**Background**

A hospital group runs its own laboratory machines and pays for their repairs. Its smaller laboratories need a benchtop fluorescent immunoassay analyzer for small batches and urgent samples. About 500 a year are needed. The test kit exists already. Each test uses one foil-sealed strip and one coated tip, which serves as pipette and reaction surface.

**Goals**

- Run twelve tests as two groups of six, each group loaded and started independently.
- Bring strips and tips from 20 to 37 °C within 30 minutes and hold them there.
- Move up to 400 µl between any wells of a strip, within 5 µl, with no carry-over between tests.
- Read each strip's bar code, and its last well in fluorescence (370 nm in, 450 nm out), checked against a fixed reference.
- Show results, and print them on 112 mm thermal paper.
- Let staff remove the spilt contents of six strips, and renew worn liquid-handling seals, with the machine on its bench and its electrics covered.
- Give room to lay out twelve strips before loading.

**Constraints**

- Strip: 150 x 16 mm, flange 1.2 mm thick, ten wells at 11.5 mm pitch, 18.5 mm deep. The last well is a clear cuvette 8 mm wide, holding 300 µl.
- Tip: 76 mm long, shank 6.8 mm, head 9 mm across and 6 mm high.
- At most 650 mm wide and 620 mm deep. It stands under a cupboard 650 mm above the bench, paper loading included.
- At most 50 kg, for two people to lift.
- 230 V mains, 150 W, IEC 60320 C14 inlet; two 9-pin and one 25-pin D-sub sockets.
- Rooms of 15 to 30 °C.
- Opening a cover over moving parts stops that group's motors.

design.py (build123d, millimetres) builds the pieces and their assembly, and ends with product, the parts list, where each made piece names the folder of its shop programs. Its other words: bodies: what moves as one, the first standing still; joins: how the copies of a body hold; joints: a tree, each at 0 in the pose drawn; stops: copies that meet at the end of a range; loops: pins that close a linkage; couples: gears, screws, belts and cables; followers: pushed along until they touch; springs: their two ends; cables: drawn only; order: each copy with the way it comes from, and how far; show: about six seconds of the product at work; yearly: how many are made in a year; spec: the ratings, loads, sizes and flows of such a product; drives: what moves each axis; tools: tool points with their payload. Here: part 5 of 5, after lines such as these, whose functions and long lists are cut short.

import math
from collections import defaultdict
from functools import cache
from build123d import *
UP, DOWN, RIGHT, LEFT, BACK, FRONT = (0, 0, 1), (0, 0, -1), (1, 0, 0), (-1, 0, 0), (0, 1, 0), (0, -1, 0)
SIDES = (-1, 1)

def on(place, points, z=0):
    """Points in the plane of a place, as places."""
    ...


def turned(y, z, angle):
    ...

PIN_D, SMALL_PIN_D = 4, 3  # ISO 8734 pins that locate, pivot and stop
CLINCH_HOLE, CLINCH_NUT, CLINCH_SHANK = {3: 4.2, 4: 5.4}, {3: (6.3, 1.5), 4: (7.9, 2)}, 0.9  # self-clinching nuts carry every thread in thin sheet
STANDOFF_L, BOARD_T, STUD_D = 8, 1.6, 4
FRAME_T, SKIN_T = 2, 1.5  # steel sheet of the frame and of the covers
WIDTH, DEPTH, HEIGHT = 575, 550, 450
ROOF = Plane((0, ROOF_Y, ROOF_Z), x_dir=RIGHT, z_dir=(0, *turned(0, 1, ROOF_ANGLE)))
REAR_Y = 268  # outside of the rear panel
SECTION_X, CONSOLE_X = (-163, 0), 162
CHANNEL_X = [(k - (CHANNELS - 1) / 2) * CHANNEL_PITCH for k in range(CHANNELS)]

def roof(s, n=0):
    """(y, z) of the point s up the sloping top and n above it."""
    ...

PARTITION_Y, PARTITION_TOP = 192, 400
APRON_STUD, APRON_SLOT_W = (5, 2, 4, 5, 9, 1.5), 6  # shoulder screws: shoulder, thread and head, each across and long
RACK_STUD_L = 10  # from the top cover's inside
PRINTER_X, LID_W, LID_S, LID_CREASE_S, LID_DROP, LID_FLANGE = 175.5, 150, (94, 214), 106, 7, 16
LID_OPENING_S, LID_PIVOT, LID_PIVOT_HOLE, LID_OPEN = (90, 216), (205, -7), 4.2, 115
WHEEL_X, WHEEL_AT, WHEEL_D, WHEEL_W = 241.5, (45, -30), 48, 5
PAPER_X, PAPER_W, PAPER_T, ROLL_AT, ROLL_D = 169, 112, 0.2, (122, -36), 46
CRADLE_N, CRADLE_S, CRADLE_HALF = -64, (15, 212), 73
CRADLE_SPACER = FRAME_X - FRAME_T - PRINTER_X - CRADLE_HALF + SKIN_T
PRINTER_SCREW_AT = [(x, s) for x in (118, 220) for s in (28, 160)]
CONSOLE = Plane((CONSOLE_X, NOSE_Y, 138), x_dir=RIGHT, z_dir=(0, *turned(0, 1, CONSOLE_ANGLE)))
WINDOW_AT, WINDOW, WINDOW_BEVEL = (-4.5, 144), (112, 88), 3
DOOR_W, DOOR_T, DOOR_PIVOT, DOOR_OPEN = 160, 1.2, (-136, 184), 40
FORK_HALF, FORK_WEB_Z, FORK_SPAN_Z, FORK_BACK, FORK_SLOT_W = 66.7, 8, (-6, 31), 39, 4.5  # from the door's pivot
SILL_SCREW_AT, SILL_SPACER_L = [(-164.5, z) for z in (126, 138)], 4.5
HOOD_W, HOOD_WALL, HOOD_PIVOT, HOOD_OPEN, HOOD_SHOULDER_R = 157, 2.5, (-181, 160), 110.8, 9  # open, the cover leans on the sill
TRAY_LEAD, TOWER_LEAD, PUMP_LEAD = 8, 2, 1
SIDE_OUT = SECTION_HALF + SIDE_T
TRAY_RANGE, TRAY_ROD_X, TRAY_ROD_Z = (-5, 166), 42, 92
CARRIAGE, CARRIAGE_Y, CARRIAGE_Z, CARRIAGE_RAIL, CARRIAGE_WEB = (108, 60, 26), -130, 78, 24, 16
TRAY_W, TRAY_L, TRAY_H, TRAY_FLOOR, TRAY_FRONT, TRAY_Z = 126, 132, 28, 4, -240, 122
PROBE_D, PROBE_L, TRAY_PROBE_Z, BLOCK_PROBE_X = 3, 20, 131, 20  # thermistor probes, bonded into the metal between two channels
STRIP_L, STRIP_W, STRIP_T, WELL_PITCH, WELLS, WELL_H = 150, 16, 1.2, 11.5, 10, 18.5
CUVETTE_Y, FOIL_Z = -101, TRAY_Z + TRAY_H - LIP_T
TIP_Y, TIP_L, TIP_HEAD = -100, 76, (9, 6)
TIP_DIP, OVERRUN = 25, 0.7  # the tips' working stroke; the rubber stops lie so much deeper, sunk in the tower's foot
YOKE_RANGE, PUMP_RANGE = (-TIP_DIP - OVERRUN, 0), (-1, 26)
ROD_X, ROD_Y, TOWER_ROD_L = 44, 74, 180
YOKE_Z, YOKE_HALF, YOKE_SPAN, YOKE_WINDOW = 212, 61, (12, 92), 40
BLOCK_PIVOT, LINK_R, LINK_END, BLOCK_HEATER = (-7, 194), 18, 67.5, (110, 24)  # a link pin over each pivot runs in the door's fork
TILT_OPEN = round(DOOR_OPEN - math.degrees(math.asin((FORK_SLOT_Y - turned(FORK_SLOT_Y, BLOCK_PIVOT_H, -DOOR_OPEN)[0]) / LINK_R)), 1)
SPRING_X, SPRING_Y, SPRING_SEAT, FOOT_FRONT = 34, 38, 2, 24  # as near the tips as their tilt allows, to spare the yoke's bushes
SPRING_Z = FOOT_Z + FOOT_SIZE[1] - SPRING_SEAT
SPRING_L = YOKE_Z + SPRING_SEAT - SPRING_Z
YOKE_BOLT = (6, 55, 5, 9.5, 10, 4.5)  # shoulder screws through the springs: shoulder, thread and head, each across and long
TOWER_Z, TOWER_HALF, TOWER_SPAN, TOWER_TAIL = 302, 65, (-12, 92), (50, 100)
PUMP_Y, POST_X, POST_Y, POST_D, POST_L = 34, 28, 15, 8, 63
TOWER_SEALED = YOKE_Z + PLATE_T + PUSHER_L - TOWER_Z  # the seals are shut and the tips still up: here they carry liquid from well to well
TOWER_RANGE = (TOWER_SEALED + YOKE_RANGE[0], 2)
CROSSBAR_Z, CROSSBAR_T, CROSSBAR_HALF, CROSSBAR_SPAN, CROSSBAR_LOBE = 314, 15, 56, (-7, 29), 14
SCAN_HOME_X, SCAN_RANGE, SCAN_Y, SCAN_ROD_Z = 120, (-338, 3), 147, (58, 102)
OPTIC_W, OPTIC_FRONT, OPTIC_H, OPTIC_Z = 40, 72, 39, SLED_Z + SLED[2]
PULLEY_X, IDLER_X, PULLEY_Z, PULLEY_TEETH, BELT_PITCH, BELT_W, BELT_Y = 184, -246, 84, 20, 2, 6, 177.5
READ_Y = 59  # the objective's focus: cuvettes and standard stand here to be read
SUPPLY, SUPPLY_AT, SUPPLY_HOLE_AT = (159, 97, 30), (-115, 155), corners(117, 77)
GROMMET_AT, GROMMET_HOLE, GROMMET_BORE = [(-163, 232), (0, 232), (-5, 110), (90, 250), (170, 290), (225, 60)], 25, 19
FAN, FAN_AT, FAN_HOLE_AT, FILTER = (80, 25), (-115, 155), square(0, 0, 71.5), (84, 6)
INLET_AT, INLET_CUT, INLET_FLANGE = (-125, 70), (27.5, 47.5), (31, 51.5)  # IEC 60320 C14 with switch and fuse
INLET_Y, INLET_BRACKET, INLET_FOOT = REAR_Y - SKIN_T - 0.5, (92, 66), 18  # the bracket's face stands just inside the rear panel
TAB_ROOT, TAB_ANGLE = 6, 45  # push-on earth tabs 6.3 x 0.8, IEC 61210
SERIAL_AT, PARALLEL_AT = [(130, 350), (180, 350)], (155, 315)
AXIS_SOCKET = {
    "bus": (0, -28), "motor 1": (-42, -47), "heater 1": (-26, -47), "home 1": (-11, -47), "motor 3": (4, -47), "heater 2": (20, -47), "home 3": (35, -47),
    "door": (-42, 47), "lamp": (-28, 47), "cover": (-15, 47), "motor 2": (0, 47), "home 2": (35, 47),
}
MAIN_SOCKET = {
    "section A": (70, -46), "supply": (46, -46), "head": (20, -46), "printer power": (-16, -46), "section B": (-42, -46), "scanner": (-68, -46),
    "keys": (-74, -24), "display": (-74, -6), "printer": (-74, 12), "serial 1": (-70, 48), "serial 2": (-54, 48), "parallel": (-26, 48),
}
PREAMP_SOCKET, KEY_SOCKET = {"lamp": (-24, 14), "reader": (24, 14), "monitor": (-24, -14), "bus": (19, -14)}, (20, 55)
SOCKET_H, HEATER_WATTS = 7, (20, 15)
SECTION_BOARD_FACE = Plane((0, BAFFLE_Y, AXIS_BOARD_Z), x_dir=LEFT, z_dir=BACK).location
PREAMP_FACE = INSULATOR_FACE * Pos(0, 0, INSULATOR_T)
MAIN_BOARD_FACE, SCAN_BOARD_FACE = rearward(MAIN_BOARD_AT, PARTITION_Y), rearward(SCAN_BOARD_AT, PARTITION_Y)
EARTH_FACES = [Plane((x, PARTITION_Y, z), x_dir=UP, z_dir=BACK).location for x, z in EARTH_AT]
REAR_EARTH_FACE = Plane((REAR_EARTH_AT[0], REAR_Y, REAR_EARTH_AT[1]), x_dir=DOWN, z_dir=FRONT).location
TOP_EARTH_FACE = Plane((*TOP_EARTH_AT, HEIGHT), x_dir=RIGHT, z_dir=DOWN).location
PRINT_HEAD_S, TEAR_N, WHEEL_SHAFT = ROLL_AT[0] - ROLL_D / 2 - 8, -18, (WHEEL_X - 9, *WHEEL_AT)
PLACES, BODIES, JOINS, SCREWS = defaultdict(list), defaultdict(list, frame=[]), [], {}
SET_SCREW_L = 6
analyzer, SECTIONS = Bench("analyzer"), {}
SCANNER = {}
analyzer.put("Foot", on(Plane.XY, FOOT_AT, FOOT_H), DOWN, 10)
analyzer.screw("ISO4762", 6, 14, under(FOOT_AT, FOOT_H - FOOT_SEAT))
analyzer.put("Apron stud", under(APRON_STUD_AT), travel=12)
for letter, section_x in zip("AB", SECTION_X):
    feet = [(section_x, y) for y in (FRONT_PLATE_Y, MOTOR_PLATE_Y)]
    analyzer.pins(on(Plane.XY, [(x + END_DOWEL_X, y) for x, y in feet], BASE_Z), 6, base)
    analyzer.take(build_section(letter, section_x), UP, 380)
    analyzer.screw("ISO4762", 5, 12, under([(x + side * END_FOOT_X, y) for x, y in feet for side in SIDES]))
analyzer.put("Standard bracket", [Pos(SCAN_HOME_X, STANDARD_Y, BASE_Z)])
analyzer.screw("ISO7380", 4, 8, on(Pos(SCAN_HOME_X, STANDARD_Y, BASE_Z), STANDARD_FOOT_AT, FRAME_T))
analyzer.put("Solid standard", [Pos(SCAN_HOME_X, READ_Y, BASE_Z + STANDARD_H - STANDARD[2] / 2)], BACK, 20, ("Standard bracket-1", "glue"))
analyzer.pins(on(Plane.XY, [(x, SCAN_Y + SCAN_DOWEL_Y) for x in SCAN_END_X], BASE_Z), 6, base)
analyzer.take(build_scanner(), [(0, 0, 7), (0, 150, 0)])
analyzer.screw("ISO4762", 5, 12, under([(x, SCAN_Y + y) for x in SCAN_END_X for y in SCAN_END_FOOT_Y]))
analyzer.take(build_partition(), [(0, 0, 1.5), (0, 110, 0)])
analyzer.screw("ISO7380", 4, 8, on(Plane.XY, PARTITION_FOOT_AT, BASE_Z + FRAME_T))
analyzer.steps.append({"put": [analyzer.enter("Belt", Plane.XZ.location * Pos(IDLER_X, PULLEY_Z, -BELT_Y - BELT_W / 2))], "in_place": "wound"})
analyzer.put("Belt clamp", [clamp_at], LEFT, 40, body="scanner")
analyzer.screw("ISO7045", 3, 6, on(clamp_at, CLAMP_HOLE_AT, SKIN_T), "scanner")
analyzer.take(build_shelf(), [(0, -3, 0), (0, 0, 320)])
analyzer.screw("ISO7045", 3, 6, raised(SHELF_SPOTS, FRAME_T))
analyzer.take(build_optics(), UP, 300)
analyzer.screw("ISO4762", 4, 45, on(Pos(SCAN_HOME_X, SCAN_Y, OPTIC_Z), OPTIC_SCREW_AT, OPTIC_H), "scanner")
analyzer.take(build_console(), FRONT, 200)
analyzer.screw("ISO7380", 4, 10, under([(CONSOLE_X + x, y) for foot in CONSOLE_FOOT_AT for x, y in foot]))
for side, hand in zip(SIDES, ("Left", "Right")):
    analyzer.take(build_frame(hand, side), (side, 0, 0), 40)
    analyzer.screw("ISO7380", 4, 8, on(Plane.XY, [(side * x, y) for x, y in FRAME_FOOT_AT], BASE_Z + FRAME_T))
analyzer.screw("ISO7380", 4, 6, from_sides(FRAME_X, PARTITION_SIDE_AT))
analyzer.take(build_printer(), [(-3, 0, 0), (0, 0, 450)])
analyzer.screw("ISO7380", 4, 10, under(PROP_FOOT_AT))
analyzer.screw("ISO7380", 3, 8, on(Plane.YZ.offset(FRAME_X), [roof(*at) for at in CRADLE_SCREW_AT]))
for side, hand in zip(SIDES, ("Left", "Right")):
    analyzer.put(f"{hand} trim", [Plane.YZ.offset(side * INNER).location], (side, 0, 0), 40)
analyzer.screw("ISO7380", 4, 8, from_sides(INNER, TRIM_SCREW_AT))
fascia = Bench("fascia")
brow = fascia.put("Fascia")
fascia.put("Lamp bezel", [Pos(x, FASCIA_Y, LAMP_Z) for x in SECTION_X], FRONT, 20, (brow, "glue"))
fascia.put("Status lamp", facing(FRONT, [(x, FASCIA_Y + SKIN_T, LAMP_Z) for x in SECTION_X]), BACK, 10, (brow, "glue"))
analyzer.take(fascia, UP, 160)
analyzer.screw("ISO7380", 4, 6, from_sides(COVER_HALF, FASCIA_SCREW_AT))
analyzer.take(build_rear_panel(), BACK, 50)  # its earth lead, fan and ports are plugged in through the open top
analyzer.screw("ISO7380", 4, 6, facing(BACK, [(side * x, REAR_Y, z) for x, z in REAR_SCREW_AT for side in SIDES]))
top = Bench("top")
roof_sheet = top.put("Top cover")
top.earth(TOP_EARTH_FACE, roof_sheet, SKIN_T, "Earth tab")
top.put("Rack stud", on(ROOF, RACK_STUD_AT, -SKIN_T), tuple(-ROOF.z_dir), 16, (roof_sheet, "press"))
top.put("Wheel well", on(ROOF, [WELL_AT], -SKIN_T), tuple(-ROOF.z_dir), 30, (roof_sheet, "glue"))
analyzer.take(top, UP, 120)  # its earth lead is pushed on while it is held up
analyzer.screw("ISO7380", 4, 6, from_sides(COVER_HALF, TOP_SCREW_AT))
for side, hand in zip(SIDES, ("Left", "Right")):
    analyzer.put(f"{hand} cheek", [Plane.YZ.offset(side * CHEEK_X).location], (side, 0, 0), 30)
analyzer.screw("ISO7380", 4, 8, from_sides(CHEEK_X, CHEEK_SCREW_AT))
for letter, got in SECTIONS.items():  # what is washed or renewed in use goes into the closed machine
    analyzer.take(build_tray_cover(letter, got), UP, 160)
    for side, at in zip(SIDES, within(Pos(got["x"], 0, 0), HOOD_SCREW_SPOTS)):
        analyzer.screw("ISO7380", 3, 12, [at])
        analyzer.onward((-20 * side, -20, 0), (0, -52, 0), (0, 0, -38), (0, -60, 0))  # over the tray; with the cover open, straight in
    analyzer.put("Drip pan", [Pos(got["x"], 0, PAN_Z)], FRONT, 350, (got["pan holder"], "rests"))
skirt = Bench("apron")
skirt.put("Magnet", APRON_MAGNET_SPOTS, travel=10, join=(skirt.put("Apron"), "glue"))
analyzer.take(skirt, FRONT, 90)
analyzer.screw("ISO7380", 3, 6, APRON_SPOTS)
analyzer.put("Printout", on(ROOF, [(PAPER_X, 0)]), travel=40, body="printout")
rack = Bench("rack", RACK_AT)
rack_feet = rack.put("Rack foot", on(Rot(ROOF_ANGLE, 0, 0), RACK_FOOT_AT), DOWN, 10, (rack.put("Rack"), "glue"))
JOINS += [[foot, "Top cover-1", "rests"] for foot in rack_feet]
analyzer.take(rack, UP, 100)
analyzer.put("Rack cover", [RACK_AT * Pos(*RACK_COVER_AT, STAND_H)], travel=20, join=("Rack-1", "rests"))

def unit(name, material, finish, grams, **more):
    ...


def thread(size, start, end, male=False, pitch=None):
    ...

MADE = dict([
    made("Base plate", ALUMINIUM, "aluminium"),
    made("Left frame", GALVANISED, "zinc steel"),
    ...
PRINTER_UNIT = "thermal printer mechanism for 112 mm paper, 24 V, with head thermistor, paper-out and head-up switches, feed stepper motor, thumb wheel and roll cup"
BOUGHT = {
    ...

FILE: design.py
    "Display": unit("graphic LCD module 320 x 240, 5 V, lit", "glass", "#26332f plastic", 150),
    "Printer": unit(PRINTER_UNIT, "pc", "dark grey plastic", 420, threads=[thread(3, (x, s, CRADLE_N + SKIN_T), (x, s, CRADLE_N + SKIN_T + 6)) for x, s in PRINTER_SCREW_AT]),
    "Paper wheel": unit(PRINTER_UNIT, "acetal", "black plastic", 14),
    "Paper roll": unit("thermal paper roll 112 x 46", "paper", "white paper", 160, prop=True),
    "Printout": unit("slip of thermal paper, 112 wide", "paper", "white paper", 1, prop=True),
    "Test strip": unit("reagent strip, ten wells", "PP", "white plastic", 9, prop=True),
    "Tip": unit("coated pipette tip, 76 long", "PS", "#e9e2c4 plastic", 1),
    "Foot": unit("rubber foot 38 x 25, screw hole M6, 36 kg", "rubber", "black rubber", 28),
    "Rack foot": {"bought": "FOOT 10x2"},
    "Rack stud": unit(f"self-clinching plain pin {STUD_D} x {RACK_STUD_L}, flush head, stainless", "stainless steel 303", "stainless steel", 1),
    "Grommet": unit("cable grommet, hole 25, bore 19, for 2 mm sheet", "rubber", "black rubber", 2.4),
    "Baffle grommet": unit("cable grommet, hole 20, bore 15, for 1.5 mm sheet", "rubber", "black rubber", 1.5),
    "Earth stud": {"bought": "STUD M4x12"},
    "Earth terminal": unit("crimp ring for an M4 stud, 1.5 mm2, ring 8, hole 4.3", "tinned copper", "tin", 0.6),
    "Earth tab": unit("push-on earth terminal tab 6.3 x 0.8 for an M4 stud, angled 45 degrees", "tinned brass", "tin", 0.8),
    "Standoff": {"bought": f"STANDOFF M3x{STANDOFF_L}"},
    "Sill spacer": unit(f"self-clinching spacer sleeve 3.1 x {CLINCH_HOLE[3]} x {SILL_SPACER_L}", "steel", "zinc steel", 0.25),
    "Cradle spacer": {"bought": f"STANDOFF M3x{CRADLE_SPACER:g}"},
    "Lid pivot": unit("shoulder screw 4 x 6, M3, 12.9", "alloy steel 12.9", "blackened steel", 1.8, threads=[thread(3, (0, 0, 0), (0, 0, -7), True)]),
    "Yoke bolt": unit("shoulder screw 6 x 55, M5, 12.9", "alloy steel 12.9", "blackened steel", 16, threads=[thread(5, (0, 0, 0), (0, 0, -YOKE_BOLT[3]), True)]),
    "Apron stud": unit("low-head shoulder screw 5 x 2, M4, head 9 x 1.5, stainless", "stainless steel 303", "stainless steel", 1.5, threads=[thread(4, (0, 0, 0), (0, 0, -APRON_STUD[3]), True)]),
    **{f"Pin {d}x{length}": unit(f"hardened dowel pin {d} m6 x {length}, steel, ISO 8734", "hardened steel, 60 HRC", "ground steel", grams)
       for d, length, grams in ((PIN_D, 12, 1.2), (PIN_D, 16, 1.6), (SMALL_PIN_D, 12, 0.7), (SMALL_PIN_D, 8, 0.45))},
    **{f"Cable clip {d}": unit(f"nylon cable clamp, P shape, bundle {d}, band 10 x 1.2, hole 4.4", "pa6", "black plastic", grams) for d, grams in ((3, 0.5), (7, 0.7))},
    "Screw lock": unit("D-sub screw lock M3, hexagon 5.5 x 5, stud 6", "brass", "nickel", 1.2, threads=[thread(3, (0, 0, 0), (0, 0, -6), True)]),
    **{f"Clinch nut M{size}": {"bought": f"CLINCH M{size}"} for size in CLINCH_NUT},
    "Lock washer M4": unit("spring lock washer M4, DIN 127 B, 4.1 x 7.6 x 0.9", "spring steel", "zinc steel", 0.2),
    "Nut M3": {"bought": "ISO4032 M3"},
    "Set screw": {"bought": f"ISO4026 M4x{SET_SCREW_L}"},
    "Nut M4": {"bought": "ISO4032 M4"},
    "Lock nut M5": {"bought": "ISO7040 M5"},
    "Washer M5": {"bought": "ISO7089 M5"},
    **{name: {"bought": f"{standard} {name.split()[-1]}"} for name, (standard, _, _) in SCREWS.items()},
}


def joint(name, kind, on_body, at, axis, span=None, **more):
    return {"name": name, "type": kind, "on": on_body, "moves": name, "at": list(at), "axis": list(axis), **({"range": list(span)} if span else {}), **more}


JOINTS, STOPS, LOOPS, COUPLES, DRIVES, FOLLOWERS, SPRINGS = [], [], [], [], [], [], []
for k, got in SECTIONS.items():
    x, rods_y = got["x"], TIP_Y + ROD_Y
    screw_axes = [  # name, screw, body that carries it, a point, way, range, lead, thrust running and at most, speed, key
        (f"tray {k}", f"tray screw {k}", "frame", (x, CARRIAGE_Y, TRAY_ROD_Z), BACK, TRAY_RANGE, TRAY_LEAD, 45, 90, 50, "tray"),
        (f"tower {k}", f"tower screw {k}", "frame", (x, rods_y, TOWER_Z), UP, TOWER_RANGE, TOWER_LEAD, 150, 250, 20, "tower"),
        (f"pistons {k}", f"pump screw {k}", f"tower {k}", (x, TIP_Y + PUMP_Y, CROSSBAR_Z), UP, PUMP_RANGE, PUMP_LEAD, 100, 180, 10, "pump"),
    ]
    for name, screw, carrier, at, way, span, lead, rated, peak, speed, key in screw_axes:
        _, stator, rotor = got[f"{key} motor"]
        JOINTS += [joint(name, "slide", carrier, at, way, span), joint(screw, "hinge", carrier, at, way)]
        COUPLES.append({"follows": screw, "drive": name, "ratio": -360 / lead, "between": [rotor, got[f"{key} nut"]], "starts": max(lead // 2, 1)})
        DRIVES.append({"joint": name, "by": [stator, rotor], "rated": rated, "peak": peak, "speed": speed})
    JOINTS += [
        joint(f"yoke {k}", "slide", "frame", (x, rods_y, YOKE_Z), UP, YOKE_RANGE),
        joint(f"tip door {k}", "hinge", "frame", (x, *DOOR_PIVOT), RIGHT, (0, DOOR_OPEN), holds_by=[got["magnets"][0], got["door"]]),
        joint(f"tip block {k}", "hinge", f"yoke {k}", (x, TIP_Y + BLOCK_PIVOT[0], BLOCK_PIVOT[1]), RIGHT, (0, TILT_OPEN)),
        joint(f"tray cover {k}", "hinge", "frame", (x, *HOOD_PIVOT), LEFT, (0, HOOD_OPEN), holds_by=[got["brake"], got["hood"]]),
    ]
    LOOPS.append({"between": [f"tip door {k}", f"tip block {k}"], "type": "slot", "at": [x + FORK_HALF - SKIN_T / 2, TIP_Y + BLOCK_PIVOT[0], BLOCK_PIVOT[1] + LINK_R], "axis": list(RIGHT), "along": list(UP)})
    FOLLOWERS.append({"joint": f"yoke {k}", "between": [got["yoke plate"], got["pushers"][0]], "toward": 1})
    SPRINGS += [{"copy": spring, "from": ["frame", [x + side * SPRING_X, TIP_Y + SPRING_Y, SPRING_Z]], "to": [f"yoke {k}", [x + side * SPRING_X, TIP_Y + SPRING_Y, SPRING_Z + SPRING_L]]}
                for side, spring in zip(SIDES, got["springs"])]
    STOPS += [{"joint": f"{name} {k}", "at": at, "between": pair} for name, at, pair in [
        ("tray", TRAY_RANGE[0], [got["tray bushes"][0], got["front rings"][0]]), ("tray", TRAY_RANGE[1], [got["tray bushes"][2], got["rear rings"][0]]),
        ("tower", TOWER_RANGE[1], [got["tower bush"], got["head rings"][1]]),
        ("yoke", YOKE_RANGE[0], [got["yoke bush"], got["foot rings"][1]]), ("yoke", 0, [got["yoke plate"], got["yoke bolts"][0]]),
        ("pistons", PUMP_RANGE[0], [got["pump bushes"][0], got["tower plate"]]), ("pistons", PUMP_RANGE[1], [got["pump bushes"][0], got["post clips"][0]]),
        ("tip door", 0, [got["door"], got["catch"]]), ("tip door", DOOR_OPEN, [got["fork"], got["door stop"]]),
        ("tip block", 0, [got["block"], got["yoke plate"]]),
        ("tray cover", 0, [got["hood"], got["side plates"][0]]), ("tray cover", HOOD_OPEN, [got["hood"], got["sill"]]),
    ]]
JOINTS += [
    joint("scanner", "slide", "frame", (SCAN_HOME_X, SCAN_Y, SCAN_ROD_Z[1]), RIGHT, SCAN_RANGE),
    joint("scanner pulley", "hinge", "frame", (PULLEY_X, BELT_Y, PULLEY_Z), BACK),
    joint("scanner idler", "hinge", "frame", (IDLER_X, BELT_Y, PULLEY_Z), BACK),
    joint("printer lid", "hinge", "frame", (PRINTER_X, *roof(*LID_PIVOT)), LEFT, (0, LID_OPEN), holds_by="hand"),
    joint("printout", "slide", "frame", (PAPER_X, *roof(PRINT_HEAD_S, TEAR_N)), tuple(ROOF.z_dir), (0, 160), loose=True),
    joint("paper feed", "hinge", "frame", (WHEEL_X, *roof(*WHEEL_AT)), RIGHT),
    joint("fan", "hinge", "frame", (FAN_AT[0], REAR_Y - FAN[1] / 2, FAN_AT[1]), BACK),
]
STOPS += [{"joint": "scanner", "at": at, "between": [SCANNER["carriage"], SCANNER[ring]]} for at, ring in zip(SCAN_RANGE, ("left ring", "right ring"))]
STOPS += [{"joint": "printer lid", "at": at, "between": ["Printer lid-1", other]} for at, other in ((0, "Printer cradle-1"), (LID_OPEN, "Top cover-1"))]
COUPLES += [
    {"follows": "scanner pulley", "drive": "scanner", "ratio": 360 / (PULLEY_TEETH * BELT_PITCH), "between": ["Pulley-1", "Belt clamp-1"], "belt": "Belt-1"},
    {"follows": "scanner idler", "drive": "scanner pulley", "between": ["Idler-1", "Pulley-1"], "belt": "Belt-1"},
]
DRIVES += [
    {"joint": "scanner", "by": SCANNER["motor"][1:], "rated": 20, "peak": 26, "speed": 100},
    {"joint": "paper feed", "by": ["Printer-1", "Paper wheel-1"], "rated": 0.05, "peak": 0.08, "speed": 360},
    {"joint": "fan", "by": ["Fan frame-1", "Fan rotor-1"], "rated": 0.004, "peak": 0.008, "speed": 18000},
]


def cable(d, runs, colour="black", x=0):
    """runs: the points on each body in turn. Between two bodies the cable hangs free."""
    through = []
    for body, points in runs.items():
        points = [Vector(point) + Vector(x, 0, 0) for point in points]
        for before, point, after in zip(points[:1] + points, points, points[1:] + points[-1:]):
            way = sum((step.normalized() for step in (point - before, after - point) if step.length), Vector()).normalized()
            through.append([body, [round(v, 1) for v in point], [round(v, 3) for v in way]])
    return {"d": d, "finish": f"{colour} plastic", "through": through}


def socket(face, at, seat=STANDOFF_L + BOARD_T, lead=16):
    """The last two points of a cable that is plugged into a board."""
    return [tuple(spot.position) for n in (lead, 0) for spot in on(face, [at], seat + SOCKET_H + n)]


def points_on(plane, *points):
    return [tuple(plane.from_local_coords(point)) for point in points]


def through_wall(grommet, x=0, z=0):
    return [(GROMMET_AT[grommet][0] + x, PARTITION_Y + y, GROMMET_AT[grommet][1] + z) for y in (-12, 12)]


def rolling_loop(moving, fixed, way):
    """The fixed quarter of a half circle that bulges along way, from the end of a cable's moving run to the end of its fixed run."""
    middle, half = (Vector(moving) + Vector(fixed)) / 2, (Vector(fixed) - Vector(moving)) / 2
    return [tuple(middle + half * across + Vector(way) * half.length * along) for along, across in (turned(1, 0, angle) for angle in (-10, 15, 40, 65, 90))]


section_socket = lambda name: socket(SECTION_BOARD_FACE, AXIS_SOCKET[name])
scanner_socket = lambda name: socket(SCAN_BOARD_FACE, AXIS_SOCKET[name], lead=22)
main_socket = lambda name: socket(MAIN_BOARD_FACE, MAIN_SOCKET[name], lead=22)
head_socket = lambda name: socket(Pos(SCAN_HOME_X, OPTIC_FRONT, OPTIC_Z) * PREAMP_FACE, PREAMP_SOCKET[name], BOARD_T, 8)
terminal = lambda k: [(SUPPLY_AT[0] - SUPPLY[0] / 2 + 8, PARTITION_Y + y, SUPPLY_AT[1] + 9.5 * k) for y in (32, 19)]
ring = lambda face, height, way=1: [tuple(spot.position) for spot in on(face, [(way * 25, 0), (way * 16, 0)], height + 2.2)]
tab = lambda face: [tuple((face * Pos(TAB_ROOT, 0, SKIN_T) * Rot(0, -TAB_ANGLE, 0) * Pos(s, 0, 0.4)).position) for s in (24, 8)]
inlet_tab = lambda x, z: [(INLET_AT[0] + x, INLET_Y - y, INLET_AT[1] + z) for y in (31, 40)]
RISER_X = SIDE_OUT + 7.5  # the tray's cables climb outside the right side plate
TRAY_LOOP_Y, YOKE_LOOP_Z, SCAN_LOOP_X = -42, 232, 203  # where the loops turn with their axes at home; they roll on by half the travel
TRAY_LOOP = rolling_loop((25.5, TRAY_LOOP_Y, 75.3), (65.3, TRAY_LOOP_Y, 34.5), BACK)
YOKE_LOOP = rolling_loop((-2, 5, YOKE_LOOP_Z), (32, 15.3, YOKE_LOOP_Z), UP)
SCAN_LOOP = rolling_loop((SCAN_LOOP_X, 172, 162.7), (SCAN_LOOP_X, 172, 104.2), RIGHT)

# Mains: 100 to 240 V, 1.5 A, through the inlet's fuse (T 3.15 A) and switch to the supply. Inlet and supply both stand on the partition and are wired there, on the bench.
# Earth: from the inlet to the partition's lower stud, under a nut of its own, and on to the supply. Frames and base are bolted to the partition, metal on metal.
# Rear panel and top cover each have an earth lead from the upper stud, with a service loop and a locking push-on receptacle: either cover stands 200 off before its lead is taut.
# 24 V, 6.5 A: supply to main board, and through its 12 A relay and a fuse for each branch: sections 2.4 A each (T 3.15 A), scanner's board 0.8 A (T 1.6 A),
# print head 0.5 A (T 2 A; it burns 128 dots at a time, in pulses of 2 A on a plug of its own), flash lamp 0.1 A (T 0.5 A).
# The processor holds that relay; it drops on a stop from the keypad or a watchdog reset. There is no emergency stop.
# The processor never runs a section's heaters and motors together: at most 5.0 A at 24 V.
# 5 V, 1 A: converter on the main board, proof against shorts, for display, keys, preamplifier and code reader. Each axis board makes its own 5 V, 0.5 A.
# The three axis boards share a biased RS-485 bus; two switches on each set its address.
# Section boards: motors 1, 2, 3 (tray, tower, pump; A4988, 1 A), heaters 1, 2 (tray 0.83 A, block 0.63 A; T 1.25 A each; four cores, two of them for the probe in the metal),
# homes 1, 2, 3, door and lamp (100 mA fuse), cover. The apron has a switch in each section, in series with the tray cover's.
# An open tip door, tray cover or apron switches that section's three drivers off by two gates, one on their ENABLE and one on their SLEEP.
# The processor reads both guards only behind a buffer, so that no state of its pins can override them.
# Scanner's board: motor 1 (scanner), motor 2 (paper feed), heater 1 (fan, 0.1 A), home 1; link plugs bridge its door and cover sockets.
CABLES = [
    cable(2.4, {"frame": [*inlet_tab(7, 15.5), (-123, 218, 92), (-132, 222, 101), (-143, 230, 108), (-165, 233, 116), (-180, 233, 124), *terminal(-3)]}, "brown"),
    cable(2.4, {"frame": [*inlet_tab(-7, 15.5), (-139, 220, 90), (-148, 226, 98), (-154, 235, 108), (-167, 237, 124), (-180, 234, 134), *terminal(-2)]}, "blue"),
    cable(2.4, {"frame": [*inlet_tab(0, 11.5), (-132, 215, 82), (-147, 213, 88), (-155, 222, 99), (-163, 228, 108), (-178, 228, 106), (-205, 220, 92), (-226, 204, 93), *ring(EARTH_FACES[0], FRAME_T, -1)]}, "green"),
    cable(2.4, {"frame": [*ring(EARTH_FACES[0], FRAME_T + 4.9)[::-1], (-218, 222, 164), (-198, 232, 152), *terminal(-1)]}, "green"),
    cable(2.4, {"frame": [*ring(EARTH_FACES[1], FRAME_T, -1)[::-1], (-230, 204, 325), (-228, 210, 245), (-220, 224, 222), (-210, 238, 245), (-205, 242, 355), *tab(REAR_EARTH_FACE)]}, "green"),
    cable(2.4, {"frame": [*ring(EARTH_FACES[1], FRAME_T + 4.9)[::-1], (-221, 206, 420), (-206, 208, 410), (-200, 208, 305), (-188, 218, 282), (-178, 230, 305), (-186, 235, 400), *tab(TOP_EARTH_FACE)]}, "green"),
    *[cable(3, {"frame": [*terminal(k)[::-1], (-180, 238, 200 + 3 * k), (-125, 240, 250), *socket(MAIN_BOARD_FACE, (MAIN_SOCKET["supply"][0] + u, MAIN_SOCKET["supply"][1]), lead=22)]}, colour)
      for k, u, colour in ((3, 2, "red"), (1, -2, "black"))],
    cable(5, {"frame": [*main_socket("scanner")[::-1], (30, 244, 230), (75, 244, 150), *scanner_socket("bus")]}, "grey"),
    cable(4, {"frame": [(184, 229.5, 101), (184, 229.5, 114), (168, 238, 128), (140, 243, 115), *scanner_socket("motor 1")]}),
    cable(2.5, {"frame": [(161.5, 120, 80), (161.5, 108, 82), (175, 100, 80), (210, 130, 66), *through_wall(5), (215, 242, 66), (150, 248, 88), (112, 244, 100), *scanner_socket("home 1")]}),
    cable(2.8, {"frame": [(-76, 243, 155), (-55, 243, 152), (40, 250, 95), (95, 246, 98), *scanner_socket("heater 1")]}, "red"),
    cable(3, {"frame": [*points_on(ROOF, (114, 52, -12), (100, 52, -13), (91, 66, -30), (91, 125, -75), (104, 168, -102)), (150, 150, 300), *through_wall(4, -4), (150, 236, 265), (98, 244, 208), *scanner_socket("motor 2")]}),
    cable(3.5, {"frame": [*points_on(ROOF, (PAPER_X + 20, 21, -45), (PAPER_X + 20, 6, -47), (PAPER_X + 20, -3, -64), (PAPER_X + 18, 20, -84)), (176, 120, 286), *through_wall(4, 1, -5),
                          (140, 232, 280), (20, 250, 280), (-32, 244, 276), *main_socket("printer power")]}, "red"),
    cable(4, {"frame": [*points_on(ROOF, (PAPER_X, 21, -45), (PAPER_X, 6, -47), (PAPER_X, -3, -64), (PAPER_X, 20, -82)), (172, 120, 294), *through_wall(4, 4), (140, 230, 295), (40, 244, 328), *main_socket("printer")]}, "grey"),
    cable(4, {"frame": [*points_on(CONSOLE, (WINDOW_AT[0], 130, -16), (WINDOW_AT[0], 130, -40)), (155, -125, 212), (140, 30, 245), (98, 150, 254), *through_wall(3, 3, 3), (75, 236, 275), (30, 244, 308), *main_socket("display")]}, "grey"),
    cable(3.5, {"frame": [*points_on(CONSOLE, (*KEY_SOCKET, -18), (*KEY_SOCKET, -42)), (178, -135, 155), (155, 10, 230), (94, 150, 246), *through_wall(3, -3, -3), (68, 234, 262), (28, 243, 290), *main_socket("keys")]}, "grey"),
    *[cable(3.5, {"frame": [(x, REAR_Y - 8, z), (x, REAR_Y - 20, z), (x - 30, 238, z + 14), (35, 246, 372), *main_socket(name)]}, "grey")
      for name, (x, z) in zip(("serial 1", "serial 2", "parallel"), (*SERIAL_AT, PARALLEL_AT))],
    cable(3, {"scanner": [(SCAN_HOME_X, 126, 198), (SCAN_HOME_X + 2, 140, 196), (139, 174, 175), (144, 185, 163), *head_socket("lamp")]}),
    cable(2.5, {"scanner": [(98, 84, 189), (93, 88, 187), (91, 110, 178), (93, 172, 172), (96, 185, 164), *head_socket("reader")]}),
    cable(2, {"scanner": [(SCAN_HOME_X, 111, 121), (127, 111, 117.5), (143, 114, 118.5), (156, 140, 124), (158, 172, 126), (151, 185, 127), *head_socket("monitor")]}),
    cable(3, {"scanner": [*head_socket("bus")[::-1], (88, 183, 135), (80, 167, 155), (95, 148, 162.7), (112, 147, 162.7), (128, 147, 162.7), (140, 149, 162.7), (165, 165, 162.7), (178, 170, 162.7)],
              "frame": [*SCAN_LOOP, (SCAN_LOOP_X - 12, 172, 104.2), (34, 172, 104.2), (17, 172, 104.2), (2, 174, 107), *through_wall(2), (-8, 228, 130), (-30, 238, 215), (-80, 236, 250), *main_socket("head")]}, "grey"),
]
for n, (k, got) in enumerate(SECTIONS.items()):
    x, tower = got["x"], f"tower {k}"
    CABLES += [
        cable(5, {"frame": [*[(x + a, y, z) for a, y, z in section_socket("bus")[::-1]], *through_wall(n), (x - 3, 236, 245), *main_socket(f"section {k}")]}, "grey"),
        cable(4, {"frame": [(17, 118.5, 92), (45, 118.5, 92), (74, 108, 92), (RISER_X, 80, 95), (RISER_X, 45, 105), (RISER_X, 30, 135), (RISER_X, 32, 178), (76, 48, 200), (56, 58, 211), *section_socket("motor 1")]}, x=x),
        cable(4, {"frame": [(0, -8, 371.5), (0, 20, 368), (0, 58, 335), *section_socket("motor 2")]}, x=x),
        cable(4, {tower: [(0, -49, 272.5), (5, -39, 272.5), (18, -29, 273), (26, -12, 276), (33, 2, 286), (34.7, 4.7, 301), (34.7, 4.7, 322)],
                  "frame": [(-32.7, 13.3, 322), (-32.7, 13.3, 284), (-32, 11, 225), (-32, 2, 203), (-32, 7, 191), (-32, 20, 190), (-26, 46, 190), (-8, 58, 203), *section_socket("motor 3")]}, x=x),
        cable(3, {f"tray {k}": [(11, -174, 119), (30, -167, 118.8), (50, -163, 118.8), (57, -162.5, 118.8), (63, -162.5, 116.8), (65.7, -162.5, 109), (63, -163, 84), (46, -163, 73), (30, -156, 74), (25.5, -141, 75.3), (25.5, -128, 75.3)],
                  "frame": [*TRAY_LOOP, (65.3, -50, 34.5), (65.3, -60, 34.5), (65, -78, 38), (65.5, -92, 50), (73, -88, 60), (RISER_X, -66, 62), (RISER_X, 0, 72), (RISER_X, 22, 115), (RISER_X, 24, 178), (76, 44, 193), (44, 58, 202), *section_socket("heater 1")]}, "white", x),
        cable(1.5, {f"tray {k}": [(0, -109, TRAY_PROBE_Z), (0, -104, 129.5), (0, -102, 125), (0, -104, 120.7), (0, -110, 119.4), (0, -170, 119.4)]}, "white", x),
        cable(3, {f"tip block {k}": [(0, -115, 201), (0, -116, 188), (0, -108, 182), (0, -92, 182)], f"yoke {k}": [(0, -72, 200), (0, -50, 209), (0, -25, 209.3), (0, -12, 209.3), (-1, -2, 213), (-2, 3.5, 222), (-2, 5, 230)],
                  "frame": [*YOKE_LOOP, (32, 15.3, 222), (32, 15.3, 210), (31, 4, 196), (30, 7, 187), (29, 20, 186), (15, 44, 185), (-14, 58, 201), *section_socket("heater 2")]}, "white", x),
        cable(1.5, {f"tip block {k}": [(BLOCK_PROBE_X, TIP_Y, 187), (BLOCK_PROBE_X, -102, 182), (19, -110, 181), (16, -116, 188), (14, -116, 200), (11, -115.5, 205)]}, "white", x),
        cable(2.5, {"frame": [(-66, -149, 72), (-65, -136, 60), (-55, -120, 38), (0, -112, 35), (55, -108, 42), (70, -100, 54), (RISER_X, -80, 54), (RISER_X, 0, 60), (RISER_X, 15, 115), (RISER_X, 18, 178), (77, 42, 186), (34, 58, 195), *section_socket("home 1")]}, x=x),
        cable(2.5, {"frame": [(-66, 4, 310), (-64, 8, 322), (-55, 20, 332), (-40, 54, 324), *section_socket("home 2")]}, x=x),
        cable(2.5, {tower: [(60, -62, 314), (55, -57, 319), (45, -53, 316), (44, -53, 300), (36, -46, 295), (27, -32, 294), (29, -14, 288), (37, 0, 289), (38, 4.7, 301), (38, 4.7, 322)],
                    "frame": [(-36, 13.3, 322), (-36, 13.3, 284), (-36.5, 11, 225), (-37, 2, 201), (-37, 8, 188), (-37, 20, 187), (-38, 48, 188), (-36, 58, 203), *section_socket("home 3")]}, x=x),
        cable(2.5, {"frame": [(65.5, -213, 156), (65.5, -204, 153), (68, -200, 144), (75, -198, 138), (77.5, -192, 124), (78, -178, 114), (RISER_X, -150, 114), (RISER_X, -112, 150), (RISER_X, -70, 300), (RISER_X, -20, 338),
                              (78, 28, 346), (56, 50, 338), (26, 57, 324), *section_socket("cover")]}, x=x),
        cable(2, {"frame": [(65.5, -252, 143.5), (65.5, -252, 147), (65.5, -249.4, 153.4), (65.5, -243, 156), (65.5, -237, 156)]}, x=x),
        cable(3, {"frame": [(13, -139, 295), (40, -128, 298), (60, -124, 312), (77, -112, 333), (79, -95, 341), (79, -60, 345), (74, 15, 347), (50, 56, 324), *section_socket("door")]}, x=x),
        cable(2.5, {"frame": [(0, -136, 340), (6, -126, 340), (55, -122, 343), (73, -115, 346), (80, -98, 349), (80, -60, 351), (71, -20, 351), (62, 15, 350), (34, 56, 324), *section_socket("lamp")]}, x=x),
    ]


def both(**moves):
    return {f"{name.replace('_', ' ')} {k}": value for name, value in moves.items() for k in SECTIONS}


def at_well(number):
    """How far the tray is drawn in when that well stands under the tips."""
    return TIP_Y - CUVETTE_Y + (WELLS - number) * WELL_PITCH


SHOW = [
    {"move": both(tip_door=DOOR_OPEN), "seconds": 0.5},
    {"move": both(tip_door=0), "seconds": 0.5},
    {"move": both(tray_cover=HOOD_OPEN), "seconds": 0.5},
    {"move": both(tray=at_well(1)), "seconds": 0.7},
    {"move": both(tower=TOWER_SEALED - TIP_DIP), "seconds": 0.7},
    {"move": both(pistons=20), "seconds": 0.4},
    {"move": both(tower=TOWER_SEALED), "seconds": 0.5},
    {"move": both(tray=at_well(WELLS)), "seconds": 0.6},
    {"move": both(tower=TOWER_SEALED - TIP_DIP), "seconds": 0.5},
    {"move": both(pistons=0), "seconds": 0.4},
    {"move": both(tower=0), "seconds": 0.5},
    {"move": both(tray=READ_Y - CUVETTE_Y, tray_cover=0), "seconds": 0.8},
    {"move": {"scanner": SECTION_X[0] + CHANNEL_X[0] - SCAN_HOME_X}, "seconds": 1},
    {"move": {"scanner": 0, "paper feed": 360}, "seconds": 0.8},
]

product = {
    "name": "Two-section fluorescent immunoassay analyzer",
    "yearly": 500,
    "pieces": {**MADE, **BOUGHT},
    "bodies": dict(BODIES),
    "joins": JOINS,
    "joints": JOINTS,
    "stops": STOPS,
    "loops": LOOPS,
    "couples": COUPLES,
    "followers": FOLLOWERS,
    "springs": SPRINGS,
    "drives": DRIVES,
    "tools": [{"on": got["tray"], "at": [got["x"], TRAY_FRONT + TRAY_L / 2, FOIL_Z], "payload_kg": 0.1} for got in SECTIONS.values()],
    "cables": CABLES,
    "order": analyzer.steps,
    "show": SHOW,
    # The height is 450 without the loose rack. The probes hold trays and blocks at 37 C; the heater mats then reach 45 at most.
    "spec": {"size": [WIDTH, DEPTH, None], "grams": 40000, "volts": 230, "watts": 150, "hot": {f"{zone} heater-{n}": 45 for zone in ("Tray", "Block") for n in (1, 2)}},
}
